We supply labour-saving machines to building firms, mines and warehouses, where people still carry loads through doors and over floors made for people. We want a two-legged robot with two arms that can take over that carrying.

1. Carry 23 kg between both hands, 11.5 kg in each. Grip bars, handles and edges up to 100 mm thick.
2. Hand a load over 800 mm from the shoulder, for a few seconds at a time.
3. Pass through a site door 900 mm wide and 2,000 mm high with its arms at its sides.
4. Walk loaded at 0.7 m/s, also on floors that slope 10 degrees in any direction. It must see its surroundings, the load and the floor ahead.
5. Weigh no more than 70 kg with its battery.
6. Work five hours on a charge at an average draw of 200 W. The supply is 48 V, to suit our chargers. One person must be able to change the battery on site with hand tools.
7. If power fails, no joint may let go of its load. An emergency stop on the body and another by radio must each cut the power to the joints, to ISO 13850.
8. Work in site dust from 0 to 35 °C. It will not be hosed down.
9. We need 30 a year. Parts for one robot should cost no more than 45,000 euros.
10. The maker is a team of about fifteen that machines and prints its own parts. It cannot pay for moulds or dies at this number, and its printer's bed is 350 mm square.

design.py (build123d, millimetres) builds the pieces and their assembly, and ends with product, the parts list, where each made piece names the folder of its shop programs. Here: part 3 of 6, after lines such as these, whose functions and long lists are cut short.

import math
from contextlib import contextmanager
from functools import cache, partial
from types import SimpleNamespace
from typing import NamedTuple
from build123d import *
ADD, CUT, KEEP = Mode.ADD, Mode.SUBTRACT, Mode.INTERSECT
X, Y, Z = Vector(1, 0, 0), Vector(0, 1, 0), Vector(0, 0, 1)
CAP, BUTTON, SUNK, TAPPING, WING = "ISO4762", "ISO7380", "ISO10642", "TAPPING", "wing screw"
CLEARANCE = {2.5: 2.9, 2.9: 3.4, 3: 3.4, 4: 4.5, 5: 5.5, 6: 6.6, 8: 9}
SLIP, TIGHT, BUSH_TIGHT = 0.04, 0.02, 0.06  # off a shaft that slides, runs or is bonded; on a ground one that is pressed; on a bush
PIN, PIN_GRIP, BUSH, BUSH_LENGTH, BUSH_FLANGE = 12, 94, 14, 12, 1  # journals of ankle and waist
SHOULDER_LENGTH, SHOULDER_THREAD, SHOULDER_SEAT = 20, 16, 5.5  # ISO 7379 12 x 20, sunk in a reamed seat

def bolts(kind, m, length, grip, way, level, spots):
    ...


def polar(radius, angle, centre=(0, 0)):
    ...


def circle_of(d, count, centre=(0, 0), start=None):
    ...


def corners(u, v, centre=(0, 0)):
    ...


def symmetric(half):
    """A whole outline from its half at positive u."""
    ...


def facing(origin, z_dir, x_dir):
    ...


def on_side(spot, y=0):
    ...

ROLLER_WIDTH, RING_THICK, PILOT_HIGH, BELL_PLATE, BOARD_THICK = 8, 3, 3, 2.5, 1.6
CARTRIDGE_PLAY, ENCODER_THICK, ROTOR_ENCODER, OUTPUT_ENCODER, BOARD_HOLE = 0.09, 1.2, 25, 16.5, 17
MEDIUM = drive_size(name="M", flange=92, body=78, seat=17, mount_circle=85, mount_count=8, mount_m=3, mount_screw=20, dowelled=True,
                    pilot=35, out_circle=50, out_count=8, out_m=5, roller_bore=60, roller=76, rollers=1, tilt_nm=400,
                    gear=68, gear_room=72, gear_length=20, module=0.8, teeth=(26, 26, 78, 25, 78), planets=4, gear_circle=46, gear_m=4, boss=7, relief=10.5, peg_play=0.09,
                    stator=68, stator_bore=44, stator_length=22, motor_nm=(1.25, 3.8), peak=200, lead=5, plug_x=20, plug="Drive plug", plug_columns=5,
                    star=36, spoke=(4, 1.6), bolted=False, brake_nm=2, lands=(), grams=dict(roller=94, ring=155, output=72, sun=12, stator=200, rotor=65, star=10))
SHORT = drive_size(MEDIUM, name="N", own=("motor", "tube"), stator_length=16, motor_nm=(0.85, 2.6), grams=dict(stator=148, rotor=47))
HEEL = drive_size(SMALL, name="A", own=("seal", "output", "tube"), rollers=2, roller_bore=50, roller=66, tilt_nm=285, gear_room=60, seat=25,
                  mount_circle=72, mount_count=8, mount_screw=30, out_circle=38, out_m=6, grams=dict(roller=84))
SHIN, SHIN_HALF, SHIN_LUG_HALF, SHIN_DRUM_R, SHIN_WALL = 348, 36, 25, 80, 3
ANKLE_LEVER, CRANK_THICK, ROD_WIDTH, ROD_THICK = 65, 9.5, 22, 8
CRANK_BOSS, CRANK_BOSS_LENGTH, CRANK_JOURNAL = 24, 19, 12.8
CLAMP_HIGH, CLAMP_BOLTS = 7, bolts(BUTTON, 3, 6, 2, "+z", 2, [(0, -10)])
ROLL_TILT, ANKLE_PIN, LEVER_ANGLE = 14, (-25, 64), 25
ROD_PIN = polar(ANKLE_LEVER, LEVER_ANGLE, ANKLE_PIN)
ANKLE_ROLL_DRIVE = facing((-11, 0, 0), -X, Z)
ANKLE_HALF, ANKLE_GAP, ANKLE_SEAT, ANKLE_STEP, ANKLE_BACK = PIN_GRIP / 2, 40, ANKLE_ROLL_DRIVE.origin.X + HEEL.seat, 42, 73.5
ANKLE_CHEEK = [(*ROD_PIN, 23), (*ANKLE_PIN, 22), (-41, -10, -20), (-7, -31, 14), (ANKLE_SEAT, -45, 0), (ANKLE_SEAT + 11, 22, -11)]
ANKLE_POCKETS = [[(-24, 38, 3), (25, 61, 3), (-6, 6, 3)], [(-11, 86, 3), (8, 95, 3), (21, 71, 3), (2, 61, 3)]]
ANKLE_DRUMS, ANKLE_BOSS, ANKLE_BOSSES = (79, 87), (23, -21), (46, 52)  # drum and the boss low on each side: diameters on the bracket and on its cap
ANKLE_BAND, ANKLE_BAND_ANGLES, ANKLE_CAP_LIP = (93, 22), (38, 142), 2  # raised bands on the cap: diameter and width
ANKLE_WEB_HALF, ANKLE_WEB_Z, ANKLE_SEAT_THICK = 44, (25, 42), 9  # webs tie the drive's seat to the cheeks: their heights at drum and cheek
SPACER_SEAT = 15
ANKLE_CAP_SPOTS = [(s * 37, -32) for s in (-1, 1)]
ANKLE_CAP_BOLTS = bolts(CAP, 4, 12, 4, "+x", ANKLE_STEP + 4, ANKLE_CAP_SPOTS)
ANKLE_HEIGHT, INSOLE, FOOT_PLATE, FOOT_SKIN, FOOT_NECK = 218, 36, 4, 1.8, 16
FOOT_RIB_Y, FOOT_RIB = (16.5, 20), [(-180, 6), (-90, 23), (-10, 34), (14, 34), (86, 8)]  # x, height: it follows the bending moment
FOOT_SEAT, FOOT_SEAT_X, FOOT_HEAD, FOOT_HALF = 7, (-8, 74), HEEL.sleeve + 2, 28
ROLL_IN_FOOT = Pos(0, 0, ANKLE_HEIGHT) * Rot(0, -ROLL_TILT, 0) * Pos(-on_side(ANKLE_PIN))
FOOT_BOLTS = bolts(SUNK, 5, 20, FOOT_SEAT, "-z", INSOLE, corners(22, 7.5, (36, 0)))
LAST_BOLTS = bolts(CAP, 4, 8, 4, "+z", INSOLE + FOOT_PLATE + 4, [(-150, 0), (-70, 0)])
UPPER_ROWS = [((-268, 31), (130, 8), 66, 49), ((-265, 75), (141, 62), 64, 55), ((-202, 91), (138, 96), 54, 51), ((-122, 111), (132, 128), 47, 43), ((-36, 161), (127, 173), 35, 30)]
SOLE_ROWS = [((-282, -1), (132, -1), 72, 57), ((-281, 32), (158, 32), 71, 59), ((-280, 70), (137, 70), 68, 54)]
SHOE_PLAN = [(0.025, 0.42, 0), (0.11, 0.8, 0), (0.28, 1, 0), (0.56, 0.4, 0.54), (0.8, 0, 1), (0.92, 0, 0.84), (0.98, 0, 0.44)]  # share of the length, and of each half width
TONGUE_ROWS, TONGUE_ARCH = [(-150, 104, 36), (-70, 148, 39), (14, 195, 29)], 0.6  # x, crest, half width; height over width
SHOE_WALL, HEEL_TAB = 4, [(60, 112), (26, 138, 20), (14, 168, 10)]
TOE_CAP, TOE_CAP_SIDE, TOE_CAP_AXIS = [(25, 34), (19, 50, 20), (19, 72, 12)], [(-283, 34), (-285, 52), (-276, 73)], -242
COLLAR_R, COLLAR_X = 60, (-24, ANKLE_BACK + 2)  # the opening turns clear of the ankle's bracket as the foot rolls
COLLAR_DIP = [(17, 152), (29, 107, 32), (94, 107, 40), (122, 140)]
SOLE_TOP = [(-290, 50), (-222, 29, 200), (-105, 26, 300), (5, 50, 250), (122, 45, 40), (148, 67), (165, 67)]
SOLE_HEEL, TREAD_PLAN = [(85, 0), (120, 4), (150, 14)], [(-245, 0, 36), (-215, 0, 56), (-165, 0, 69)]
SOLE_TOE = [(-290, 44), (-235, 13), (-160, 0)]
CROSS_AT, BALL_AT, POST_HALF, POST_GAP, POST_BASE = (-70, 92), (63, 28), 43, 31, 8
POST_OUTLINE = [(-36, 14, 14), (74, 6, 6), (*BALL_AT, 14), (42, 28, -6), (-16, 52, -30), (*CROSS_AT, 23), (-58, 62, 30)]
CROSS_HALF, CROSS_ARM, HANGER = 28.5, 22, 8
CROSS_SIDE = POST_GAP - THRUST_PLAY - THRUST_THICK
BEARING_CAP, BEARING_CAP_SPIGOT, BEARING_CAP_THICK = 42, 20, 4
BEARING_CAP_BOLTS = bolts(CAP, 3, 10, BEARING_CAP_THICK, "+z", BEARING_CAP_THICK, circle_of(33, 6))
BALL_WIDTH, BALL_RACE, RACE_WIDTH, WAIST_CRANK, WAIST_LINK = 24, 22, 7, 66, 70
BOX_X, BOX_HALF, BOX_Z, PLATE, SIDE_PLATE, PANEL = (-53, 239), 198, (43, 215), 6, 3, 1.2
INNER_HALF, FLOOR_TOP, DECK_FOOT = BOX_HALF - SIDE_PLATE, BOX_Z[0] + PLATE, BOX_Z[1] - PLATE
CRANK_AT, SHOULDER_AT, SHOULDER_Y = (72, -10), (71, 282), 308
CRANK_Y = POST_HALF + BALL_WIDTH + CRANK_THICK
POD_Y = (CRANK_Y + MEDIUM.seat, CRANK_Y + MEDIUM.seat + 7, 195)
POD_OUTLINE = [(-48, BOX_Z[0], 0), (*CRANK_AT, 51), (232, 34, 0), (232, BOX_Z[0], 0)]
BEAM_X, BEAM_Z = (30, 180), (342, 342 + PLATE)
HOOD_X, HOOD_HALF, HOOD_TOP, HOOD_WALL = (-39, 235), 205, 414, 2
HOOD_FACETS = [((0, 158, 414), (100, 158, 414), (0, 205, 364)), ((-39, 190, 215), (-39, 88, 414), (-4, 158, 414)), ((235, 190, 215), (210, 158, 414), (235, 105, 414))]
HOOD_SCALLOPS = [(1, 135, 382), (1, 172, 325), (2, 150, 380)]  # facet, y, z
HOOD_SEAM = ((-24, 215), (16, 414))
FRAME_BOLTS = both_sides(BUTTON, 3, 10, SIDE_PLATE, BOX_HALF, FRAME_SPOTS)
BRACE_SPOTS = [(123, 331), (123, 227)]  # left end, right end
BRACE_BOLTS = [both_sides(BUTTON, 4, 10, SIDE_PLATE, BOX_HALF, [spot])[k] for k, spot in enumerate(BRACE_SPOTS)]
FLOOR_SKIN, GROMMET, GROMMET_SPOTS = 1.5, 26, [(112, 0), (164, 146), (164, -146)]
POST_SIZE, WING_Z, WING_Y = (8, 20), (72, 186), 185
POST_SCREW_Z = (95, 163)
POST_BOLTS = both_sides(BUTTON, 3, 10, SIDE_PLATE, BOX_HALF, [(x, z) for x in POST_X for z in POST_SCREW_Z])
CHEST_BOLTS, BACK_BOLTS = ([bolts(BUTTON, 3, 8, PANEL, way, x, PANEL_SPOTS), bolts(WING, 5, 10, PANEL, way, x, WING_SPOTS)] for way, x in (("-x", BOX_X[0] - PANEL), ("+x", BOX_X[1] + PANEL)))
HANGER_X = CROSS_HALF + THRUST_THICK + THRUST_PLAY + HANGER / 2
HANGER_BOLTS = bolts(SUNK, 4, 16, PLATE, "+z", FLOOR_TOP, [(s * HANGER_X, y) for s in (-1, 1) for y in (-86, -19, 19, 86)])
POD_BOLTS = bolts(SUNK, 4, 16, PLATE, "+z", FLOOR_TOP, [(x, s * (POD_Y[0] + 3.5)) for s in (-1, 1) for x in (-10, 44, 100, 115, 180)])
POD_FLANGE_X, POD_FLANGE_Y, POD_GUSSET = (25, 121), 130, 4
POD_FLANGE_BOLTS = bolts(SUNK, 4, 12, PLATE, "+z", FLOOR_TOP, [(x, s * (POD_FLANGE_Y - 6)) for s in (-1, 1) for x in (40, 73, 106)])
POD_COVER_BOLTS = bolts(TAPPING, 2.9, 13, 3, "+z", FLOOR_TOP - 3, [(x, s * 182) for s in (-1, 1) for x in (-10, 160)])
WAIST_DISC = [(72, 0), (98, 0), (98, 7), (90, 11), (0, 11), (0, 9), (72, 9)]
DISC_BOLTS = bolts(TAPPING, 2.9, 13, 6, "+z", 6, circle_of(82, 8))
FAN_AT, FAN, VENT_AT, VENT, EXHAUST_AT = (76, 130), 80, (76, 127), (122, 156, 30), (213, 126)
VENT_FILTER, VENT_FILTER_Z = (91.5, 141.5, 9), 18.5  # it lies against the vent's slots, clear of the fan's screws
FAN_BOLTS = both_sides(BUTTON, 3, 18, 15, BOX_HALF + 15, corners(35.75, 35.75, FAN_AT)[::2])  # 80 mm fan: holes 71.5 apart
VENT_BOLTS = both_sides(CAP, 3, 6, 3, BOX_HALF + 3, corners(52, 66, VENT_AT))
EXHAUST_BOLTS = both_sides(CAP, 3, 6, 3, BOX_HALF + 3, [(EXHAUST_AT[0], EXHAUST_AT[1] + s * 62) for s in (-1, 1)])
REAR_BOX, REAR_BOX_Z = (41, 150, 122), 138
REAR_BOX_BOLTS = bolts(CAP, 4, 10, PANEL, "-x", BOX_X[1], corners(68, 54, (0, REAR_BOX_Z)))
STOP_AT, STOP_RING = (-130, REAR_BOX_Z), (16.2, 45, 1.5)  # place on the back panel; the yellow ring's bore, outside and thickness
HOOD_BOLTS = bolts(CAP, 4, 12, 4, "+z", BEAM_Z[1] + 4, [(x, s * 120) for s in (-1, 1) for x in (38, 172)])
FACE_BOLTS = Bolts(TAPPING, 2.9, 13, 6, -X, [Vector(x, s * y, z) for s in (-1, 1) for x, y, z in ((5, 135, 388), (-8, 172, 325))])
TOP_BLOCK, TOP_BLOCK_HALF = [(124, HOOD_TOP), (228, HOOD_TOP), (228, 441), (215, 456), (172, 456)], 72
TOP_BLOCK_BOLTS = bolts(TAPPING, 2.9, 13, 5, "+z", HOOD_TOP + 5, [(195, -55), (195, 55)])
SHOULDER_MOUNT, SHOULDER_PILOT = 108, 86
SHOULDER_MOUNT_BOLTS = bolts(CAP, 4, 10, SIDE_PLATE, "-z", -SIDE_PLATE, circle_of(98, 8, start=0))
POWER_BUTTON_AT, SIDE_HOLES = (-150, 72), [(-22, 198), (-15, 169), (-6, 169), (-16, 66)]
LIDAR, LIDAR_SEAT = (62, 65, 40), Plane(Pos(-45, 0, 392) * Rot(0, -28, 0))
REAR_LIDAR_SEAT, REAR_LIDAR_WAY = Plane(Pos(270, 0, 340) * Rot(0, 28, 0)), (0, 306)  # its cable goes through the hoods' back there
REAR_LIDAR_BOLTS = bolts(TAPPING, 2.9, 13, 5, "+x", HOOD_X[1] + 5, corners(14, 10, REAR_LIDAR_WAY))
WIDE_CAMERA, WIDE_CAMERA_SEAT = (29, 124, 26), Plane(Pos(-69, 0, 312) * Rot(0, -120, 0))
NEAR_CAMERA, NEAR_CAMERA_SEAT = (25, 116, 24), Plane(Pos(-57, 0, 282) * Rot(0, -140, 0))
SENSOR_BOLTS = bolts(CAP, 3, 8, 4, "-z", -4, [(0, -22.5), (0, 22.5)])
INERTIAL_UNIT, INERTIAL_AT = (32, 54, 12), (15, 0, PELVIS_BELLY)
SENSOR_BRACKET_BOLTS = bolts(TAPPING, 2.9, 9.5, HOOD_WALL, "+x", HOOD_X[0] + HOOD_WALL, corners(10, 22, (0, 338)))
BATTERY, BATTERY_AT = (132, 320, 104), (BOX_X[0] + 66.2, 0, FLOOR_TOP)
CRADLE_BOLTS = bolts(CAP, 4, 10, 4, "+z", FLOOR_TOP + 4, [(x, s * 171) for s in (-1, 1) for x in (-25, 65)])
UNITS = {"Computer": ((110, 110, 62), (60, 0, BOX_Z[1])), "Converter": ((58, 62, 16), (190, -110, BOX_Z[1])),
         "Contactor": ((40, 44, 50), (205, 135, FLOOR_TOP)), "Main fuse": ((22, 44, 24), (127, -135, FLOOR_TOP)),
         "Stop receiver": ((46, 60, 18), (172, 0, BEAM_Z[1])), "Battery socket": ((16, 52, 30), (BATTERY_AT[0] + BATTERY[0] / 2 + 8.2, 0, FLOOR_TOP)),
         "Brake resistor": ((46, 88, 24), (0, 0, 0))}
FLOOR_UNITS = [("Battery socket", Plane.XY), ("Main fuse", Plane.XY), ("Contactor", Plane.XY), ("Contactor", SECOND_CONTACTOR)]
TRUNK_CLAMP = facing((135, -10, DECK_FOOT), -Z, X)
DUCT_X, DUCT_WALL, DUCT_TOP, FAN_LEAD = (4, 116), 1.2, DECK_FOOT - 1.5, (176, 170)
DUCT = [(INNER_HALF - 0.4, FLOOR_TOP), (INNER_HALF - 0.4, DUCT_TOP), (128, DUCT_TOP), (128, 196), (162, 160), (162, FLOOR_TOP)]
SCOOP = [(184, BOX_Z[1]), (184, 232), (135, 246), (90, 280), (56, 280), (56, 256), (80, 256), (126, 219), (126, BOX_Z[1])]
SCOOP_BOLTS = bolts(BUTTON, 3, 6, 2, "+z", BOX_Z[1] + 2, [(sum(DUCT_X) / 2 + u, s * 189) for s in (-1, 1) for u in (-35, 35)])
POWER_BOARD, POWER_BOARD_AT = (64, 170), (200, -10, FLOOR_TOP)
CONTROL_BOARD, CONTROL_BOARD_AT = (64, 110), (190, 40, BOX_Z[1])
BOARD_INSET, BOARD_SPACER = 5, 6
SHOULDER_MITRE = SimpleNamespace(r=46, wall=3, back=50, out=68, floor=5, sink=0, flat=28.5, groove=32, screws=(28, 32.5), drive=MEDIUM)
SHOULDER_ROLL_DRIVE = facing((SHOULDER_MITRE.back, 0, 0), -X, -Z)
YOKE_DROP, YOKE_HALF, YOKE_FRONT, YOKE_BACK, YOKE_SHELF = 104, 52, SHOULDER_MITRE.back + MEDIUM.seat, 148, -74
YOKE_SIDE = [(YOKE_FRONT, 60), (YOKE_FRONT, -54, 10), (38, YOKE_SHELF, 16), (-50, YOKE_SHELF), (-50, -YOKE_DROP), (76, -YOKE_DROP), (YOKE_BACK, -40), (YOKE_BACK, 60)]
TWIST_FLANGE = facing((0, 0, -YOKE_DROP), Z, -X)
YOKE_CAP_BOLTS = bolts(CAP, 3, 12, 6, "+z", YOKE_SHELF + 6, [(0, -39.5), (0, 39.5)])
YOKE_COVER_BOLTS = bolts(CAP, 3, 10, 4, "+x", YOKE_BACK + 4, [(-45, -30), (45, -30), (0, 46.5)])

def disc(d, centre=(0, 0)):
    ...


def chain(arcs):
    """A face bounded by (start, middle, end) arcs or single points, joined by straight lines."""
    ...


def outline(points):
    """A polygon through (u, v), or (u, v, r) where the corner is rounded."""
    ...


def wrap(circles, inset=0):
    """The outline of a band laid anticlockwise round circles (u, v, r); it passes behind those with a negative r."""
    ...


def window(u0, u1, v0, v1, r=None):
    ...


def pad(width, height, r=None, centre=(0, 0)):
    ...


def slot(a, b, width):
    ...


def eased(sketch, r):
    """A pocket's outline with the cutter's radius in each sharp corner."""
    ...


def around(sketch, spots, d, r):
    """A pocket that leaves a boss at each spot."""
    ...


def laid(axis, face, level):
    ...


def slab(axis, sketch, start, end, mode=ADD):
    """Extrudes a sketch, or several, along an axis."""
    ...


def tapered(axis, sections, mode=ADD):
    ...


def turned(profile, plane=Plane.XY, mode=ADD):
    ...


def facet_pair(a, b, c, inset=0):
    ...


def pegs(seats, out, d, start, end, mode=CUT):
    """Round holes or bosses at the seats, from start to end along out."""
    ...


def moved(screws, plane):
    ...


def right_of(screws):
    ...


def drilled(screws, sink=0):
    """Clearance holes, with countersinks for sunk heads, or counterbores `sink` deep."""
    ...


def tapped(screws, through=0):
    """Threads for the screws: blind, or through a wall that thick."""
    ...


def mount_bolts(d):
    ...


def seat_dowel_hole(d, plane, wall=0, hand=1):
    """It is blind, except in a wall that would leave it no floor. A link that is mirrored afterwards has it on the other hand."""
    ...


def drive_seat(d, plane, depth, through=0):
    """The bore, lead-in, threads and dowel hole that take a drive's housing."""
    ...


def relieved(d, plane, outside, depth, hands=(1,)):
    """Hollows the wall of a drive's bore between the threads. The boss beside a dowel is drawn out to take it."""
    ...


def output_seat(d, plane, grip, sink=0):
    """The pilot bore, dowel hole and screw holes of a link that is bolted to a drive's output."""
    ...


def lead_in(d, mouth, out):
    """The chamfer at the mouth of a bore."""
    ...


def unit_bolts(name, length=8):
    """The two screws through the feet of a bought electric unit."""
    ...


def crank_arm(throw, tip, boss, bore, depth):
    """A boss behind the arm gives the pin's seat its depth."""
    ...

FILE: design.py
def make_ankle_crank():
    with BuildPart() as part:
        crank_arm(ANKLE_LEVER, CRANK_BOSS + 1, CRANK_BOSS, PIN, CRANK_BOSS_LENGTH)
        lead_in(PIN, (ANKLE_LEVER, 0, CRANK_THICK - CRANK_BOSS_LENGTH), -Z)
    return part.part


def make_crank_pin(stock=0):
    """Pressed through the crank's boss from behind, up to its head; the groove takes a DIN 6799 clip. z = 0 is the crank's face, and `stock` is left for grinding."""
    seat, head, groove = PIN + 2 * TIGHT + stock, -CRANK_BOSS_LENGTH, CRANK_JOURNAL
    journal = seat if stock else PIN - SLIP
    with BuildPart() as part:
        turned([(0, head - 1.5), (16, head - 1.5, 0.3), (16, head), (seat, head), (seat, 0), (journal, 0), (journal, groove), (9, groove), (9, groove + 1.2),
                (journal, groove + 1.2), (journal, groove + 3.5, 0.6 + stock / 2), (0, groove + 3.5)])
    return part.part


def make_ankle_rod():
    """A raised face at each eye stops the bush's flange."""
    eyes, face = [(0, 0), (0, -SHIN)], BUSH_LENGTH / 2 - BUSH_FLANGE
    with BuildPart() as part:
        slab("y", slot(*eyes, ROD_WIDTH), -ROD_THICK / 2, ROD_THICK / 2)
        slab("y", [disc(ROD_WIDTH - 1, eye) for eye in eyes], 0, face)
        slab("y", [disc(BUSH, eye) for eye in eyes], -face, face, CUT)
        for eye in eyes:
            lead_in(BUSH, on_side(eye, face), Y)
    return part.part


def ankle_section(drum, boss, bands=()):
    """The roll drive's drum, with a round boss low on each side."""
    y, z = ANKLE_BOSS
    return eased(disc(drum) + slot((-y, z), (y, z), boss) + list(bands), 3.2)[0]

def ankle_room(wall):
    """The hollow of drum and bosses, round the cap's screws"""
    (y, z), drum, boss = ANKLE_BOSS, ANKLE_DRUMS[0] - 2 * wall, ANKLE_BOSSES[0] - 2 * wall
    return around(disc(drum) + slot((-y, z), (y, z), boss), ANKLE_CAP_SPOTS, 11, 3.2)


def make_ankle_bracket():
    """Two cheeks stand on the bosses of a drum, which is the roll drive's seat. A web on each side takes the foot's tilting moment from that seat up into the cheek."""
    seat, face, (y, z) = ANKLE_SEAT, ANKLE_ROLL_DRIVE.origin.X + 2, ANKLE_BOSS
    drum, boss, (low, high) = ANKLE_DRUMS[0], ANKLE_BOSSES[0], ANKLE_WEB_Z
    webs, = eased(ankle_section(drum, boss) + window(-ANKLE_WEB_HALF, ANKLE_WEB_HALF, z, high), 3.2)
    with BuildPart() as part:
        slab("y", wrap(ANKLE_CHEEK), -ANKLE_HALF - 1, ANKLE_HALF + 1)
        slab("x", wrap(symmetric([(y, z, ANKLE_HALF - y), (ANKLE_HALF, 130, 0)])), -60, 60, KEEP)
        slab("x", slot((0, 0), (0, 130), 2 * ANKLE_GAP), -60, 60, CUT)
        slab("x", pad(2 * ANKLE_GAP, 120), -60, face, CUT)
        slab("x", ankle_section(drum, boss), seat, ANKLE_STEP)
        slab("x", webs - eased(window(-ANKLE_GAP, ANKLE_GAP, low, 60) - disc(drum), 5.2), seat, seat + ANKLE_SEAT_THICK)
        slab("x", ankle_room(1.5), seat + ANKLE_SEAT_THICK, ANKLE_STEP, CUT)
        drive_seat(HEEL, ANKLE_ROLL_DRIVE, ANKLE_SEAT_THICK, through=ANKLE_SEAT_THICK)
        slab("y", [disc(SPACER_SEAT, ANKLE_PIN), disc(SPACER_SEAT, ROD_PIN)], -ANKLE_HALF, ANKLE_HALF, CUT)
        for s in (-1, 1):
            slab("y", [outline(pocket) for pocket in ANKLE_POCKETS], s * (ANKLE_HALF - 4), s * ANKLE_HALF, CUT)
        tapped(ANKLE_CAP_BOLTS)
    return part.part


def make_spacer(outside, beside):
    """Sleeve on a pivot pin: its spigot is pressed into the bracket's cheek up to the shoulder, and its face guides what turns on the pin."""
    spigot, foot, face = SPACER_SEAT + 2 * TIGHT, ANKLE_GAP - ANKLE_HALF + 0.2, ANKLE_GAP - beside - 0.2
    with BuildPart() as part:
        turned([(PIN, foot), (spigot, foot, 0.6), (spigot, 0), (outside, 0), (outside, face, 1), (PIN, face)])
    return part.part


def make_ankle_cap():
    """The drum's larger step, over the drive's board and plugs. Its lip slips over the bracket."""
    (drum, boss), (crest, width), mouth = (ANKLE_DRUMS[0] + 0.4, ANKLE_BOSSES[0] + 0.4), ANKLE_BAND, ANKLE_STEP - ANKLE_CAP_LIP
    bands = [Rot(0, 0, angle - 90) * outline(symmetric([(width / 2 + 10, 30), (width / 2 - 2, crest / 2)])) for angle in ANKLE_BAND_ANGLES]
    with BuildPart() as part:
        slab("x", ankle_section(ANKLE_DRUMS[1], ANKLE_BOSSES[1], bands), mouth, ANKLE_BACK - 4)
        slab("x", ankle_section(drum + 4, boss + 3), ANKLE_BACK - 4, ANKLE_BACK)
        slab("x", ankle_section(drum, boss), mouth, ANKLE_STEP, CUT)
        slab("x", ankle_room(0), ANKLE_STEP, ANKLE_BACK - 1.5, CUT)
        slab("z", slot((mouth, 0), (mouth + 12, 0), 10), 30, 50, CUT)  # cable way
        drilled(ANKLE_CAP_BOLTS, ANKLE_BACK)
    return part.part


def make_foot_bracket():
    """Stands in the shoe, in the ankle bracket's frame. Its head presses the roll drive's sleeve on the inner rings all round"""
    foot, face = Plane(ROLL_IN_FOOT.inverse()), ANKLE_ROLL_DRIVE.origin.X
    with BuildPart() as part:
        slab("y", outline([(face, 30), (face - FOOT_NECK, 30), (face - FOOT_NECK, -34, 20), (-66, -100), (-70, -140), (0, -140), (0, -100), (face, -48, 20)]), -FOOT_HALF, FOOT_HALF)
        slab("x", wrap([(0, 0, FOOT_HEAD / 2), (-55, -72, -40), (-13, -140, 0), (13, -140, 0), (55, -72, -40)]), -80, 0, KEEP)
        split(bisect_by=foot.offset(INSOLE + FOOT_SEAT), keep=Keep.TOP)
        slab("y", outline([(-20, -42, 5), (-47, -85, 5), (-10, -94, 5)]), -30, 30, CUT)
        output_seat(HEEL, ANKLE_ROLL_DRIVE, FOOT_NECK)
        tapped(moved(FOOT_BOLTS, foot))
    return part.part


def make_foot_plate():
    """Two tapered ribs carry the robot's weight from the ball of the foot to the bracket, over an unbroken floor"""
    (inner, outer), (toe, _), (heel, _) = FOOT_RIB_Y, FOOT_RIB[0], FOOT_RIB[-1]
    rib = outline([(toe, INSOLE), (heel, INSOLE), *((x, INSOLE + high) for x, high in FOOT_RIB[::-1])])
    with BuildPart() as part:
        slab("z", wrap([(84, 0, 30), (-160, 0, 42)]), INSOLE, INSOLE + FOOT_SKIN)
        slab("z", window(toe, heel, -outer, outer), INSOLE, INSOLE + FOOT_PLATE)
        bays = [window(end, seat, -inner, inner, 8.5) for end, seat in zip((toe - 20, heel + 20), FOOT_SEAT_X)]
        slab("z", window(FOOT_SEAT_X[0] - 20, heel, -outer, outer) - bays, INSOLE, INSOLE + FOOT_SEAT)
        for s in (-1, 1):
            slab("y", rib, s * inner, s * outer)
        drilled(FOOT_BOLTS)
        tapped(LAST_BOLTS, through=FOOT_PLATE)
    return part.part


def shoe_section(toe, heel, ball, back, wall=0):
    toe, heel = on_side(toe) + (X - Z) * wall, on_side(heel) - (X + Z) * wall
    side = [toe + (heel - toe) * share + Y * (a * (ball - wall) + b * (back - wall)) for share, a, b in SHOE_PLAN]
    points = [heel, *side[::-1], toe, *(Vector(p.X, -p.Y, p.Z) for p in side)]
    turns = [math.acos(2 * share - 1) for share, _, _ in SHOE_PLAN[::-1]]
    return Face(Wire([Edge.make_spline(points, periodic=True, parameters=[0, *turns, math.pi, *(math.tau - t for t in turns[::-1]), math.tau])]))


def shoe_form(wall=0, mode=ADD):
    loft([shoe_section(*row, wall) for row in UPPER_ROWS], mode=mode)


def sole_side():
    """All that lies under the sole's upper edge."""
    return outline([*SOLE_TOP, (SOLE_TOP[-1][0], 0), (SOLE_TOP[0][0], 0)])


@cache
def make_shoe_tread():
    """Rubber under the forefoot, turned up over the toe."""
    with BuildPart() as cap:
        skin = chain([[Vector(p) for p in TOE_CAP_SIDE], [Vector(x + 10, z) for x, z in TOE_CAP_SIDE[::-1]]])
        revolve(laid("y", skin, 0), Axis((TOE_CAP_AXIS, 0, 0), Z))
        slab("x", outline(symmetric(TOE_CAP)), -300, TOE_CAP_AXIS, KEEP)
    with BuildPart() as part:
        slab("y", chain([[Vector(x - 1, max(z - 1.5, 0)) for x, z in SOLE_TOE], [Vector(x, z + 3) for x, z in SOLE_TOE[::-1]]]), -80, 80)
        slab("z", wrap(TREAD_PLAN), 0, 60, KEEP)
        toe = Edge.make_three_point_arc(*[(x - 1, max(z - 1.5, 0)) for x, z in SOLE_TOE])
        slab("y", [disc(4, tuple(toe.position_at(k / 10))[:2]) for k in range(2, 8)], -80, 80, CUT)
        add(cap.part)
    return part.part


def make_shoe_sole():
    """It flares out to a point at the heel, and rolls up at both ends."""
    rockers = [chain([list(map(Vector, arc)), [Vector(end, -1)]]) for arc, end in ((SOLE_TOE, -300), (SOLE_HEEL, 165))]
    bed = wrap([(84, 0, 31), (-160, 0, 43)])
    with BuildPart() as part:
        slab("y", (sole_side() - rockers).faces().sort_by(SortBy.AREA)[-1], -80, 80)
        slab("z", bed, 20, INSOLE)
        slab("z", bed, INSOLE, 60, CUT)
        add(make_shoe_tread(), mode=CUT)
        loft([shoe_section(*row) for row in SOLE_ROWS], ruled=True, mode=KEEP)
    return part.part


def make_shoe_upper():
    (front, back), head = COLLAR_X, FOOT_HEAD / 2 + 1
    collar = outline([(front - 11, 0), (back, 0), (back, COLLAR_R, 2), (front, COLLAR_R, 12), (front, head), (front - 11, head, 5)])
    with BuildPart() as part:
        shoe_form()
        loft([Face(Wire([Edge.make_ellipse(half, TONGUE_ARCH * half, facing((x, 0, crest - TONGUE_ARCH * half), X, Y))])) for x, crest, half in TONGUE_ROWS])
        shoe_form(SHOE_WALL, CUT)
        slab("y", sole_side(), -80, 80, CUT)
        revolve(ROLL_IN_FOOT * laid("y", collar, 0), Axis.X.located(ROLL_IN_FOOT), mode=CUT)
        slab("y", outline(COLLAR_DIP), -80, 80, CUT)
        slab("x", outline([*symmetric(HEEL_TAB), (-60, 200), (60, 200)]), 60, 150, CUT)
        add(make_shoe_tread(), mode=CUT)
    return part.part


def make_shoe_last():
    """Fills the shoe under the laces"""
    def over_ribs(gap):
        return [window(s * (FOOT_RIB_Y[0] - gap), s * (FOOT_RIB_Y[1] + gap), INSOLE, INSOLE + FOOT_RIB[1][1] + 5.5 + gap) for s in (-1, 1)]
    floor = INSOLE + FOOT_PLATE
    with BuildPart() as room:
        shoe_form(SHOE_WALL + 2)
        slab("x", window(-32.2, 32.2, floor + 4, 200), -200, 0, KEEP)
        slab("x", over_ribs(2), -200, 0, CUT)
    with BuildPart() as part:
        shoe_form(SHOE_WALL)
        slab("x", window(-34, 34, floor, 200), -162, -58, KEEP)
        add(room.part, mode=CUT)
        slab("x", over_ribs(0.4), -200, 0, CUT)
        drilled(LAST_BOLTS, 150)
    return part.part


# ======== Waist

PITCH_CAPS = [facing(on_side(CROSS_AT, s * POST_HALF), Y * s, X) for s in (-1, 1)]
ROLL_CAP = facing((HANGER_X + HANGER / 2, 0, 0), X, Z)


def make_waist_post():
    with BuildPart() as part:
        slab("y", wrap(POST_OUTLINE), -POST_HALF, POST_HALF)
        slab("z", window(-34, 110, -POST_GAP, POST_GAP, 10.5), POST_BASE, 130, CUT)
        slab("x", window(-POST_GAP, POST_GAP, 34, 130), -100, 0, CUT)
        slab("z", window(36, 70, -26, 26, 11), 0, POST_BASE, CUT)
        output_seat(MEDIUM, Plane.XY, POST_BASE)
        slab("y", [disc(BEARING_CAP_SPIGOT, CROSS_AT), disc(8, BALL_AT)], -POST_HALF, POST_HALF, CUT)
        for cap in PITCH_CAPS:
            tapped(moved(BEARING_CAP_BOLTS, cap), through=POST_HALF - POST_GAP)
    return part.part


def make_bearing_cap():
    foot = BEARING_CAP_THICK - BUSH_LENGTH
    with BuildPart() as part:
        turned([(BUSH, BEARING_CAP_THICK, 0.3), (BEARING_CAP, BEARING_CAP_THICK, 0.8), (BEARING_CAP, 0), (BEARING_CAP_SPIGOT - SLIP, 0), (BEARING_CAP_SPIGOT - SLIP, foot, 0.5), (BUSH, foot)])
        drilled(BEARING_CAP_BOLTS)
    return part.part


def make_waist_cross():
    arm, side = CROSS_ARM / 2, CROSS_SIDE
    with BuildPart() as part:
        slab("z", outline(symmetric([(arm, -side), (arm, -arm, 7), (CROSS_HALF, -arm), (CROSS_HALF, arm), (arm, arm, 7), (arm, side)])), -arm, arm)
        slab("y", disc(PIN), -side, side, CUT)
        slab("x", disc(10), -CROSS_HALF, CROSS_HALF, CUT)
        for s in (-1, 1):
            slab("x", disc(PIN), s * (CROSS_HALF - SHOULDER_SEAT), s * CROSS_HALF, CUT)
    return part.part


def make_waist_hanger():
    """Its wings carry the floor out to the waist brackets"""
    with BuildPart() as part:
        slab("x", wrap([(0, 0, 23), *symmetric([(32, 18, -10), (92, 28, 0), (92, BOX_Z[0], 0)])]) - disc(BEARING_CAP_SPIGOT), HANGER_X - HANGER / 2, HANGER_X + HANGER / 2)
        tapped(moved(BEARING_CAP_BOLTS, ROLL_CAP), through=HANGER)
        tapped(HANGER_BOLTS)
    return part.part


def make_waist_crank():
    with BuildPart() as part:
        crank_arm(WAIST_CRANK, 22, 16, 8, 11)
    return part.part


def make_waist_link():
    """Each race is pressed down on a lip."""
    eyes, floor = [(0, 0), (WAIST_LINK, 0)], -RACE_WIDTH / 2
    with BuildPart() as part:
        slab("z", wrap([(0, 0, 14), (WAIST_LINK / 2, -46, -40), (WAIST_LINK, 0, 14), (WAIST_LINK / 2, 46, -40)]) - [disc(BALL_RACE - 1.5, eye) for eye in eyes], floor - 0.8, 4)
        slab("z", [disc(BALL_RACE, eye) for eye in eyes], floor, 4, CUT)
        for eye in eyes:
            lead_in(BALL_RACE, (*eye, 4), Z)
    return part.part


def make_link_ball():
    """Its spacers widen to collars, which spread the screw's load on the aluminium."""
    with BuildPart() as part:
        Sphere(8.5)
        Cylinder(5.5, BALL_WIDTH)
        for s in (-1, 1):
            slab("z", disc(16), s * (BALL_WIDTH / 2 - 2.5), s * BALL_WIDTH / 2)
        Hole(4.05)
    return part.part


def make_link_race():
    with BuildPart() as part:
        Cylinder(BALL_RACE / 2 + TIGHT, RACE_WIDTH)
        Sphere(8.55, mode=CUT)
    return part.part


def crank_drive(s):
    return facing(on_side(CRANK_AT, s * CRANK_Y), Y * -s, X)


def make_waist_bracket(hand=1):
    """Its flange and gussets take the tilt that the link's push puts on the drive"""
    (front, back), under = POD_FLANGE_X, BOX_Z[0] - PLATE
    with BuildPart() as part:
        slab("y", wrap(POD_OUTLINE) - disc(MEDIUM.body, CRANK_AT), *POD_Y[:2])
        slab("y", [outline([(122, 36, 5.5), (173, 36, 5.5), (173, 8, 5.5), (122, -26, 5.5)]), outline([(-3, 36, 5.5), (23, 36, 5.5), (21, -18, 5.5), (-3, 8, 5.5)])], *POD_Y[:2], CUT)
        slab("x", outline([(POD_Y[1], BOX_Z[0]), (POD_FLANGE_Y, BOX_Z[0]), (POD_FLANGE_Y, under - 6), (POD_Y[1] + 2.5, 4), (POD_Y[1], 4)]), front, back)
        slab("y", window(front + POD_GUSSET, back - POD_GUSSET, -20, under, 5.5), POD_Y[1], POD_FLANGE_Y, CUT)
        tapped(moved(mount_bolts(SHORT), crank_drive(1)), through=7)
        seat_dowel_hole(SHORT, crank_drive(1), 7, hand)
        tapped(POD_FLANGE_BOLTS, through=PLATE)
        tapped(POD_BOLTS)
    return part.part


def disc_seat(s):
    return facing(on_side(CRANK_AT, s * POD_Y[2]), Y * s, X)


@cache
def make_right_pod():
    with BuildPart() as part:
        shape = wrap(POD_OUTLINE)
        slab("y", shape, *POD_Y[1:])
        slab("y", [Face(shape.outer_wire().offset_2d(-2.2)), window(-35, 225, 38, 50)], POD_Y[1], POD_Y[2] - 2.2, CUT)
        for seat in right_of(POD_COVER_BOLTS).seats:
            slab("z", window(seat.X - 4, seat.X + 4, seat.Y - 4, POD_Y[2]), BOX_Z[0] - 15, BOX_Z[0])
        screws = moved(DISC_BOLTS, disc_seat(1))
        pegs(screws.seats, Y, 8, -17, -screws.grip, ADD)
        tapped(screws)
        tapped(POD_COVER_BOLTS)
    return part.part


def make_waist_disc():
    with BuildPart() as part:
        turned(WAIST_DISC)
        slab("z", around(disc(93), circle_of(85, len(DISC_BOLTS.seats)), 13, 4.5), 0, 7, CUT)
        drilled(DISC_BOLTS, 6)
    return part.part


# ======== Torso frame

def board_spots(size):
    u, v = size[0] / 2 - BOARD_INSET, size[1] / 2 - BOARD_INSET
    return corners(u, v) + ([(-u, -8), (u, -8)] if size == POWER_BOARD else [])  # two more posts bear the push on the fuses


def board_bolts(size, at):
    grip = BOARD_SPACER + BOARD_THICK
    return bolts(CAP, 3, 12, grip, "+z", at[2] + grip, [(at[0] + u, at[1] + v) for u, v in board_spots(size)])


def make_torso_floor():
    pockets = [(-43, 20, 30, 79), (-43, 20, 107, 163), (28, 112, 133, 163)]
    with BuildPart() as part:
        slab("z", window(*BOX_X, -INNER_HALF, INNER_HALF), BOX_Z[0], FLOOR_TOP)
        thin = [window(x0, x1, s * y0, s * y1, 9) for x0, x1, y0, y1 in pockets for s in (-1, 1)]
        thin += [window(-24, 24, -24, 24, 9), window(46, 166, -28, 28, 9), window(180, 220, -90, 90, 9), window(138, 228, -174, -107, 9), window(138, 184, 107, 174, 9)]
        thin += [pad(width, 17, 8.2, (x, s * 184)) for x, width in ((76, 120), (212, 32)) for s in (-1, 1)]
        slab("z", thin, BOX_Z[0] + FLOOR_SKIN, FLOOR_TOP, CUT)
        ways = [window(90, 162, s * 36, s * 82, 9) for s in (-1, 1)] + [disc(GROMMET, spot) for spot in GROMMET_SPOTS]
        slab("z", ways, BOX_Z[0], FLOOR_TOP, CUT)
        drilled(HANGER_BOLTS)
        drilled(POD_BOLTS)
        drilled(POD_FLANGE_BOLTS)
        drilled(POD_COVER_BOLTS, 3)
        for screws in (*FRAME_BOLTS, CHEST_BOLTS[0], BACK_BOLTS[0]):
            tapped(screws)
        for screws in (CRADLE_BOLTS, *(moved(unit_bolts(name), at) for name, at in FLOOR_UNITS), board_bolts(POWER_BOARD, POWER_BOARD_AT)):
            tapped(screws, through=PLATE)
    return part.part


def make_torso_deck():
    windows = [(-43, 55, -183, 183), (65, 157, -183, -4), (65, 157, 4, 183), (164, 231, 98, 181), (170, 210, -62, 88), (197, 231, -181, -70), (163, 183, -181, -70)]
    with BuildPart() as part:
        slab("z", window(*BOX_X, -INNER_HALF, INNER_HALF), DECK_FOOT, BOX_Z[1])
        slab("z", [window(max(x0, HOOD_X[0] + 3), x1, y0, y1, 9) for x0, x1, y0, y1 in windows], DECK_FOOT, BOX_Z[1], CUT)
        for screws in FRAME_BOLTS:
            tapped(screws)
        for screws in (unit_bolts("Computer"), unit_bolts("Converter"), board_bolts(CONTROL_BOARD, CONTROL_BOARD_AT), SCOOP_BOLTS, moved(CLAMP_BOLTS, TRUNK_CLAMP)):
            tapped(screws, through=PLATE)
    return part.part


def make_top_beam():
    with BuildPart() as part:
        slab("z", window(*BEAM_X, -INNER_HALF, INNER_HALF), *BEAM_Z)
        slab("z", window(BEAM_X[0] + 13, BEAM_X[1] - 13, -182, 182, 12), *BEAM_Z, CUT)
        for screws in FRAME_BOLTS:
            tapped(screws)
        for screws in (HOOD_BOLTS, unit_bolts("Stop receiver")):
            tapped(screws, through=PLATE)
    return part.part


def make_torso_brace():
    """Keeps the frame square when one arm alone is loaded."""
    (x, left), (_, right) = BRACE_SPOTS
    line = [(-INNER_HALF, left), (16 - INNER_HALF, left, 20), (INNER_HALF - 16, right, 20), (INNER_HALF, right)]
    with BuildPart() as part:
        slab("x", outline([(y, z + s * 5, *r) for s in (-1, 1) for y, z, *r in line[::-s]]), x - 4, x + 4)
        for screws in BRACE_BOLTS:
            tapped(screws)
    return part.part


def shoulder_seat(s):
    return facing(on_side(SHOULDER_AT, s * BOX_HALF), Y * s, X)


def make_side_plate(pilot=SHOULDER_PILOT):
    (front, back), (foot, top) = BOX_X, BOX_Z
    with BuildPart() as part:
        slab("y", outline([(front, foot - 2), (back, foot - 2), (back, top), (205, top, 9), (184, BEAM_Z[1], 5), (24, BEAM_Z[1], 5), (0, top, 9), (front, top)]), INNER_HALF, BOX_HALF)
        slab("y", window(46, 164, BEAM_Z[0], BEAM_Z[1] + 3, 2), INNER_HALF, BOX_HALF)
        openings = [disc(FAN - 4, FAN_AT), disc(pilot, SHOULDER_AT), pad(14, 96, 6, EXHAUST_AT), outline([(134, 224, 9), (192, 224, 9), (175, 338, 9), (134, 338, 9)])]
        slab("y", openings + [disc(CLEARANCE[4], spot) for spot in BRACE_SPOTS] + [disc(CLEARANCE[3], spot) for spot in SIDE_HOLES], INNER_HALF, BOX_HALF, CUT)
        for screws in (FRAME_BOLTS[1], POST_BOLTS[1], moved(SHOULDER_MOUNT_BOLTS, shoulder_seat(1))):
            drilled(screws)
        for screws in (FAN_BOLTS[1], VENT_BOLTS[1], EXHAUST_BOLTS[1]):
            tapped(screws, through=SIDE_PLATE)
    return part.part


def make_corner_post():
    """To lift or tether the robot, four M5 swivel eyes take the place of the upper wing screws."""
    with BuildPart() as part:
        slab("z", pad(*POST_SIZE), WING_Z[0] - 10, WING_Z[1] + 10)
        slab("x", [disc(5, (0, z)) for z in WING_Z], -10, 10, CUT)
        slab("y", [disc(3, (0, z)) for z in POST_SCREW_Z], -10, 10, CUT)
    return part.part


def make_chest_panel():
    with BuildPart() as part:
        slab("x", window(-BOX_HALF, BOX_HALF, BOX_Z[0] - 2, BOX_Z[1], 3) - disc(26, POWER_BUTTON_AT), BOX_X[0] - PANEL, BOX_X[0])
        for screws in CHEST_BOLTS:
            drilled(screws)
    return part.part


def make_back_panel():
    with BuildPart() as part:
        slab("x", window(-BOX_HALF, BOX_HALF, BOX_Z[0] - 2, BOX_Z[1], 3) - pad(116, 88, 8, (0, REAR_BOX_Z)) - disc(STOP_RING[0], STOP_AT), BOX_X[1], BOX_X[1] + PANEL)
        for screws in (*BACK_BOLTS, REAR_BOX_BOLTS):
            drilled(screws)
    return part.part


RESISTOR_SEAT = facing((BOX_X[1] + PANEL + REAR_BOX[0] - 5, 0, REAR_BOX_Z), -X, Z)


def make_rear_box():
    """Heat sink of the brake resistor."""
    front, centre = BOX_X[1] + PANEL, (0, REAR_BOX_Z)
    back = front + REAR_BOX[0]
    with BuildPart() as part:
        slab("x", pad(*REAR_BOX[1:], 4, centre), front, back)
        slab("x", around(pad(REAR_BOX[1] - 4, REAR_BOX[2] - 4, None, centre), corners(70, 56, centre), 18, 6.5), front, RESISTOR_SEAT.origin.X, CUT)
        slab("x", [pad(REAR_BOX[1] - 8, 11, 5.2, (0, REAR_BOX_Z + s * z)) for z in (11, 25, 39, 53) for s in (-1, 1)], back - 3, back, CUT)
        tapped(REAR_BOX_BOLTS)
        tapped(moved(unit_bolts("Brake resistor"), RESISTOR_SEAT), through=5)
    return part.part


def duct(section, start, end):
    """A closed box of that section."""
    slab("x", outline(section), start, end)
    slab("x", Face(outline(section).outer_wire().offset_2d(-DUCT_WALL, kind=Kind.INTERSECTION)), start + DUCT_WALL, end - DUCT_WALL, CUT)


def make_air_scoop():
    half, wall = (DUCT_X[1] - DUCT_X[0]) / 2, DUCT_WALL
    (outer, foot), (mouth, top), (_, lip), (inner, _) = (SCOOP[k] for k in (0, 4, 5, 8))
    screws = moved(right_of(SCOOP_BOLTS), Plane((-sum(DUCT_X) / 2, 0, 0)))
    with BuildPart() as part:
        duct(SCOOP, -half, half)
        slab("x", [window(inner + wall, outer - wall, foot, foot + 2), window(mouth, mouth + 2, lip + wall, top - wall)], wall - half, half - wall, CUT)
        slab("z", [pad(10, 11, 1, (seat.X, seat.Y - 0.5)) for seat in screws.seats], foot, foot + screws.grip)
        drilled(screws)
    return part.part

def make_battery_cradle():
    (depth, width, height), (x, _, z) = BATTERY, BATTERY_AT
    side, back = width / 2 + 0.3, x + depth / 2 + 0.2
    with BuildPart() as part:
        duct(DUCT, *DUCT_X)
        inside = [window(INNER_HALF - 5, INNER_HALF, z, DUCT_TOP), window(DUCT[2][0] + DUCT_WALL, INNER_HALF, DUCT_TOP - 2, DUCT_TOP), window(DUCT[5][0] + DUCT_WALL, INNER_HALF, z, z + 2)]
        slab("x", inside, DUCT_X[0] + DUCT_WALL, DUCT_X[1] - DUCT_WALL, CUT)  # side plate and floor close it
        slab("x", disc(9, FAN_LEAD), DUCT_X[1] - DUCT_WALL, DUCT_X[1], CUT)
        slab("z", window(-38, back + 3, side - 14, side + 3), z, z + height + 3.3)
        slab("z", window(-38, back + 3, side, side + 17), z, z + 4)
        slab("z", window(-40, back, 0, side), z, z + height + 0.3, CUT)
        slab("y", [window(x0, x1, z + 12, z + height - 10, 8) for x0, x1 in ((-28, DUCT_X[0] - 2), (DUCT_X[0] + 4, back - 8))], side, side + 3, CUT)
        drilled(CRADLE_BOLTS)
    return part.part


def make_board(size):
    with BuildPart() as part:
        slab("z", pad(*size) - [disc(3.2, spot) for spot in board_spots(size)], 0, BOARD_THICK)
    return part.part


# ======== Torso shell

@cache
def hood_body(wall):
    with BuildPart() as part:
        slab("z", window(HOOD_X[0] + wall, HOOD_X[1] - wall, wall - HOOD_HALF, HOOD_HALF - wall), BOX_Z[1] - 8, HOOD_TOP - wall)
        for points in HOOD_FACETS:
            facet_pair(*points, wall)
        fillet([edge for edge in part.edges() if edge.center().Z > BOX_Z[1]], 9 - wall)
        split(bisect_by=Plane.XY.offset(BOX_Z[1] + 0.3 - wall), keep=Keep.TOP)
    return part.part


def scallops(margin, start, depth, mode):
    """Long hollows in the hood's corner facets."""
    for k, y, z in HOOD_SCALLOPS:
        a, b, c = map(Vector, HOOD_FACETS[k])
        n = (b - a).cross(c - a).normalized()
        x = a.X - (n.Y * (y - a.Y) + n.Z * (z - a.Z)) / n.X
        for s in (-1, 1):
            out = Vector(n.X, s * n.Y, n.Z)
            extrude(facing((x, s * y, z), out, out.cross(Z)).offset(-start) * Face(Wire([Edge.make_ellipse(6 + margin, 19 + margin)])), depth - start, dir=-out, mode=mode)


@cache
def hood_shell():
    """Face and hoods before they are parted."""
    with BuildPart() as bosses:
        slab("x", [slot((seat.Y, seat.Z), (seat.Y * 1.25, seat.Z + 25), 13) for seat in FACE_BOLTS.seats], -45, 24)
        pegs(HOOD_BOLTS.seats, Z, 13, -HOOD_BOLTS.grip, 70, ADD)
        pegs(TOP_BLOCK_BOLTS.seats, Z, 8, -17, 0, ADD)
        pegs(REAR_LIDAR_BOLTS.seats, X, 8, -17, 0, ADD)
        add(hood_body(1), mode=KEEP)
    with BuildPart() as part:
        add(hood_body(0))
        add(hood_body(HOOD_WALL), mode=CUT)
        add(bosses.part)
        scallops(1.5, 1, 3.5, ADD)
        scallops(0, -1, 1.8, CUT)
        for s in (-1, 1):
            slab("y", outline([(-1, 215), (23, BEAM_Z[1] + 1), (60, BEAM_Z[1] + 1), (60, 215)]), s * 150, s * (BOX_HALF + 3), CUT)  # room for the side plate
            turned([(0, -1), (132, -1), (132, 2, 1.5), (0, 2)], facing(on_side(SHOULDER_AT, s * HOOD_HALF), Y * s, X))
        slab("y", disc(124, SHOULDER_AT), -HOOD_HALF - 2, HOOD_HALF + 2, CUT)
    return part.part


def seam_plane():
    (x0, z0), (x1, z1) = HOOD_SEAM
    return Plane((x0, 0, z0), z_dir=(z1 - z0, 0, x0 - x1))


FACE_TURN = 45  # the face lies across the printer's bed, corner to corner


def make_torso_face():
    with BuildPart() as upright:
        add(hood_shell())
        split(bisect_by=seam_plane(), keep=Keep.BOTTOM)
        drilled(FACE_BOLTS._replace(grip=20))
        pegs(FACE_BOLTS.seats, -X, 9.5, 0, 40)
        drilled(SENSOR_BRACKET_BOLTS)
        slab("x", window(-35, 35, 378, 420), -45, -12, CUT)  # notch for the lidar
        slab("x", slot((0, 298), (0, 382), 9), -45, -30, CUT)
    with BuildPart() as part:
        add(upright.part, rotation=(0, 0, FACE_TURN))
    return part.part


@cache
def make_right_hood():
    with BuildPart() as part:
        add(hood_shell())
        split(bisect_by=seam_plane(), keep=Keep.TOP)
        split(bisect_by=Plane((0, 0.1, 0), z_dir=Y), keep=Keep.TOP)  # the hood is wider than the printer
        drilled(HOOD_BOLTS, 70)
        tapped(FACE_BOLTS._replace(grip=0))
        tapped(TOP_BLOCK_BOLTS)
        tapped(REAR_LIDAR_BOLTS)
        slab("x", disc(9, REAR_LIDAR_WAY), HOOD_X[1] - 5, HOOD_X[1], CUT)  # cable way
        slab("z", disc(16, (185, 0)), HOOD_TOP - 5, HOOD_TOP, CUT)  # for the aerial
    return part.part


def make_top_block():
    with BuildPart() as part:
        slab("y", outline(TOP_BLOCK), -TOP_BLOCK_HALF, TOP_BLOCK_HALF)
        fillet([edge for edge in part.edges() if edge.center().Z > HOOD_TOP + 1], 6)
        slab("y", outline([(129, HOOD_TOP), (226, HOOD_TOP), (226, 439), (213, 453), (174, 453)]), 3 - TOP_BLOCK_HALF, TOP_BLOCK_HALF - 3, CUT)
        pegs(TOP_BLOCK_BOLTS.seats, Z, 11, -TOP_BLOCK_BOLTS.grip, 35, ADD)
        foot, crest = on_side(TOP_BLOCK[0]), on_side(TOP_BLOCK[-1])
        slope = facing((foot + crest) / 2, (crest - foot).cross(Y), Y)
        extrude([slope * pad(5, 48, 2, (y, 0)) for y in (-11, 0, 11)], -1.2, mode=CUT)
        drilled(TOP_BLOCK_BOLTS, 45)
    return part.part


def side_seat(centre, s):
    return facing(on_side(centre, s * BOX_HALF), Y * s, X)


def make_side_vent():
    width, height, depth = VENT
    with BuildPart() as part:
        tapered("z", [(pad(width, height, 10), 0), (pad(width, height, 10), depth - 8), (pad(width - 14, height - 8, 6), depth)])
        slab("z", pad(92, height - 14, 4), 0, depth - 2.5, CUT)
        slab("z", pad(width - 5, 116, 4), 0, depth - 9, CUT)
        slab("z", [pad(86, 6, 2, (0, 11 * k)) for k in range(-6, 7)], 0, depth, CUT)
        drilled(moved(VENT_BOLTS[1], Plane(side_seat(VENT_AT, 1).location.inverse())), depth)
    return part.part


def make_vent_filter():
    with BuildPart() as part:
        slab("z", pad(*VENT_FILTER[:2], 4), 0, VENT_FILTER[2])
    return part.part


def make_exhaust_vent():
    def lens(half, length):
        return chain([[Vector(s * half * 0.45, -s * length), Vector(s * half, 0), Vector(s * half * 0.45, s * length)] for s in (1, -1)])
    with BuildPart() as part:
        tapered("z", [(lens(19, 74), 0), (lens(16, 72), 12)])
        slab("z", lens(13, 69), 9, 12, CUT)
        slab("z", pad(20, 98, 6), 0, 7, CUT)
        slab("z", [disc(4, (u, 6 * k)) for k in range(-7, 8) for u in ((-7, 0, 7) if k % 2 else (-3.5, 3.5))], 0, 12, CUT)
        drilled(moved(EXHAUST_BOLTS[1], Plane(side_seat(EXHAUST_AT, 1).location.inverse())), 9)
    return part.part


def make_sensor_bracket():
    def edge(seat, *reaches):
        return [(p.X, p.Z) for p in (seat.from_local_coords((u, 0)) for u in reaches)]
    wall = HOOD_X[0]
    with BuildPart() as part:
        slab("y", outline([(wall, 380), (wall + 8, 380), *edge(LIDAR_SEAT, 16, -29), (-62, 338), (-72, 336), *edge(WIDE_CAMERA_SEAT, 15, -15), *edge(NEAR_CAMERA_SEAT, 10, -16), (wall, 262)]), -32, 32)
        for seat in (LIDAR_SEAT, WIDE_CAMERA_SEAT, NEAR_CAMERA_SEAT):
            drilled(moved(SENSOR_BOLTS, seat), 60)
            pegs([seat.origin], seat.z_dir, 7, -45, 0)
        for s in (-1, 1):
            slab("y", outline([(wall - 3, 342), (-58, 342), (-63, 366), (wall - 3, 366)]), s * 27, s * 32, CUT)
        for y0, y1 in ((-30, -27), (-18, -14), (-6, 6), (14, 18), (27, 30)):  # hollow between the screws
            slab("y", outline([(wall, 290), (-54, 290), (-64, 311), (-69, 331), (-59, 335), (-58, 339), (wall, 339)]), y0, y1, CUT)
        slab("y", outline([(wall, 323), (-64, 323), (-59, 338), (-61, 353), (wall, 353)]), -18, 18, CUT)
        tapped(SENSOR_BRACKET_BOLTS)
    return part.part


def make_lidar_bracket():
    """Holds the rear lidar off the hoods' back, on a plate between two cheeks."""
    def edge(u, w):
        p = REAR_LIDAR_SEAT.from_local_coords((u, 0, w))
        return p.X, p.Z
    wall, face, thick = HOOD_X[1], HOOD_X[1] + REAR_LIDAR_BOLTS.grip, SENSOR_BOLTS.grip
    crest = [edge(20, -thick), edge(20, 0), edge(-29, 0), (wall, 354)]
    with BuildPart() as part:
        slab("y", window(wall, face, 290, 354), -32, 32)
        slab("y", outline([edge(-35, -thick), *crest]), -32, 32)
        for s in (-1, 1):
            slab("y", outline([(wall, 290), (face, 290), *crest]), s * 28, s * 32)
        drilled(REAR_LIDAR_BOLTS)
        drilled(moved(SENSOR_BOLTS, REAR_LIDAR_SEAT))
        pegs([REAR_LIDAR_SEAT.origin], REAR_LIDAR_SEAT.z_dir, 7, -thick, 0)
        slab("x", disc(9, REAR_LIDAR_WAY), wall, face, CUT)  # cable way
    return part.part


# ======== Bought electrics

def sensor_holes():
    pegs(SENSOR_BOLTS.seats, Z, 3, SENSOR_BOLTS.grip, SENSOR_BOLTS.grip + 6)


def make_lidar():
    depth, width, height = LIDAR
    with BuildPart() as part:
        slab("z", pad(depth, width, 5), 0, height)
        slab("z", disc(54), height, height + 4)
        with Locations((0, 0, height + 4)):
            Sphere(22)
        for s in (-1, 1):
            slab("y", [window(u - 2, u + 2, 16, height - 3) for u in range(-24, 25, 8)], s * (width / 2 - 4), s * width, CUT)
        sensor_holes()
    return part.part


def make_camera(size):
    height, width, depth = size
    with BuildPart() as part:
        slab("z", pad(height, width, height / 2 - 2), 0, depth)
        chamfer(part.edges().group_by(Axis.Z)[-1], 1.5)
        slab("z", pad(height - 7, width - 7, height / 2 - 5), depth - 1, depth, CUT)
        slab("z", [disc(9, (0, v * width)) for v in (-0.38, -0.1, 0.15, 0.38)], depth - 2, depth, CUT)
        sensor_holes()
    return part.part


def make_inertial_unit():
    with BuildPart() as part:
        slab("z", pad(*INERTIAL_UNIT[:2], 4), 0, INERTIAL_UNIT[2])
        sensor_holes()
    return part.part


def make_unit(name):
    """A boxed unit on a foot with two screw holes."""
    depth, width, height = UNITS[name][0]
    with BuildPart() as part:
        slab("z", pad(depth, width, 4), 0, height)
        slab("z", pad(min(depth, 20), width + 22, 3) - [disc(4.5, (0, s * (width / 2 + 6))) for s in (-1, 1)], 0, 3)
        if name in ("Computer", "Converter", "Brake resistor"):
            slab("z", [pad(3, width + 2, None, (u, 0)) for u in range(8 - depth // 2, depth // 2 - 6, 6)], 0.75 * height, height, CUT)
        if name == "Stop receiver":
            slab("z", disc(9, (13, 0)), height, 92)
    return part.part


def make_battery():
    with BuildPart() as part:
        slab("x", window(-BATTERY[1] / 2, BATTERY[1] / 2, 0, BATTERY[2], 4), -BATTERY[0] / 2, BATTERY[0] / 2)
        slab("x", pad(110, 30, 10, (0, 70)), -BATTERY[0] / 2, 18 - BATTERY[0] / 2, CUT)  # grip
        button = facing((-BATTERY[0] / 2, POWER_BUTTON_AT[0], POWER_BUTTON_AT[1] - BATTERY_AT[2]), -X, Z)
        turned([(0, 0), (19, 0), (25, 1.5), (23, 4.5), (15, 4.5), (15, 3), (0, 3)], button)  # the pack's own switch looks through the chest panel
    return part.part


def make_fan():
    with BuildPart() as part:
        slab("z", pad(FAN, FAN, 4) - disc(FAN - 4) - [disc(4.3, spot) for spot in corners(35.75, 35.75)], 0, 15)
        slab("z", [pad(FAN - 2, 3), pad(3, FAN - 2)], 0, 2)
        slab("z", disc(30), 0, 14)
        slab("z", [outline([polar(14, a), polar(36, a + 15), polar(36, a + 40), polar(14, a + 30)]) for a in range(0, 360, 60)], 6, 9)
    return part.part


def make_stop_button():
    with BuildPart() as part:
        turned([(0, -18), (16, -18), (16, 0), (24, 0), (24, 10), (32, 12), (32, 24, 3), (0, 24)])
    return part.part


def make_panel_nut(thread):
    with BuildPart() as part:
        slab("z", outline(circle_of(thread + 7, 6)) - disc(thread), 0, 3)
    return part.part


# ======== Shoulder and upper arm

MOUNT_LENGTH = SHOULDER_Y - SHOULDER_MITRE.out - MEDIUM.seat - BOX_HALF
SHOULDER_PITCH_DRIVE = Plane.XY.offset(MOUNT_LENGTH + MEDIUM.seat)  # in the mount's frame


def make_shoulder_mount():
    with BuildPart() as part:
        turned([(MEDIUM.body, -4), (SHOULDER_PILOT - CARTRIDGE_PLAY, -4, 0.5), (SHOULDER_PILOT - CARTRIDGE_PLAY, 0), (SHOULDER_MOUNT, 0), (SHOULDER_MOUNT, 13, 1), (MEDIUM.flange, 13), (MEDIUM.flange, MOUNT_LENGTH), (MEDIUM.body, MOUNT_LENGTH)])
        drive_seat(MEDIUM, SHOULDER_PITCH_DRIVE, 10)
        relieved(MEDIUM, SHOULDER_PITCH_DRIVE, MEDIUM.flange - 5, MOUNT_LENGTH - 3)
        tapped(SHOULDER_MOUNT_BOLTS, through=13)
    return part.part


def yoke_section(inset=0):
    half = YOKE_HALF - inset
    return outline(symmetric([(half, -130), (half, half * 0.45, 24 - inset), (half * 0.45, half, 24 - inset)]))


def make_shoulder_yoke():
    wall = YOKE_FRONT + 8
    with BuildPart() as part:
        slab("y", outline(YOKE_SIDE), -YOKE_HALF, YOKE_HALF)
        slab("x", yoke_section(), -50, YOKE_BACK, KEEP)
        slab("z", wrap([(0, 0, 46), (YOKE_FRONT, -YOKE_HALF, 0), (160, -YOKE_HALF, 0), (160, YOKE_HALF, 0), (YOKE_FRONT, YOKE_HALF, 0)]), -YOKE_DROP, 60, KEEP)
        slab("x", around(yoke_section(2.2), [(-47, -30), (47, -30), (0, 48.5)], 11, 8.5), wall, YOKE_BACK, CUT)
        slab("y", window(wall + 1, 104, -38, 4, 4), -YOKE_HALF, YOKE_HALF, CUT)
        slab("z", around(disc(85), [(0, -41), (0, 41)], 12, 6.5), 7 - YOKE_DROP, -60, CUT)
        slab("x", slot((-31.5, -86.5), (31.5, -86.5), 21), 20, wall, CUT)  # cable way
        for x, top in ((55, -68), (63, -62), (71, -50)):  # its roof steps up inside the haunch
            slab("x", window(-42, 42, -97, top, 10.5), x, wall, CUT)
        drive_seat(MEDIUM, SHOULDER_ROLL_DRIVE, 8, through=8)
        output_seat(MEDIUM, TWIST_FLANGE, 7)
        tapped(YOKE_CAP_BOLTS)
        tapped(YOKE_COVER_BOLTS)
    return part.part
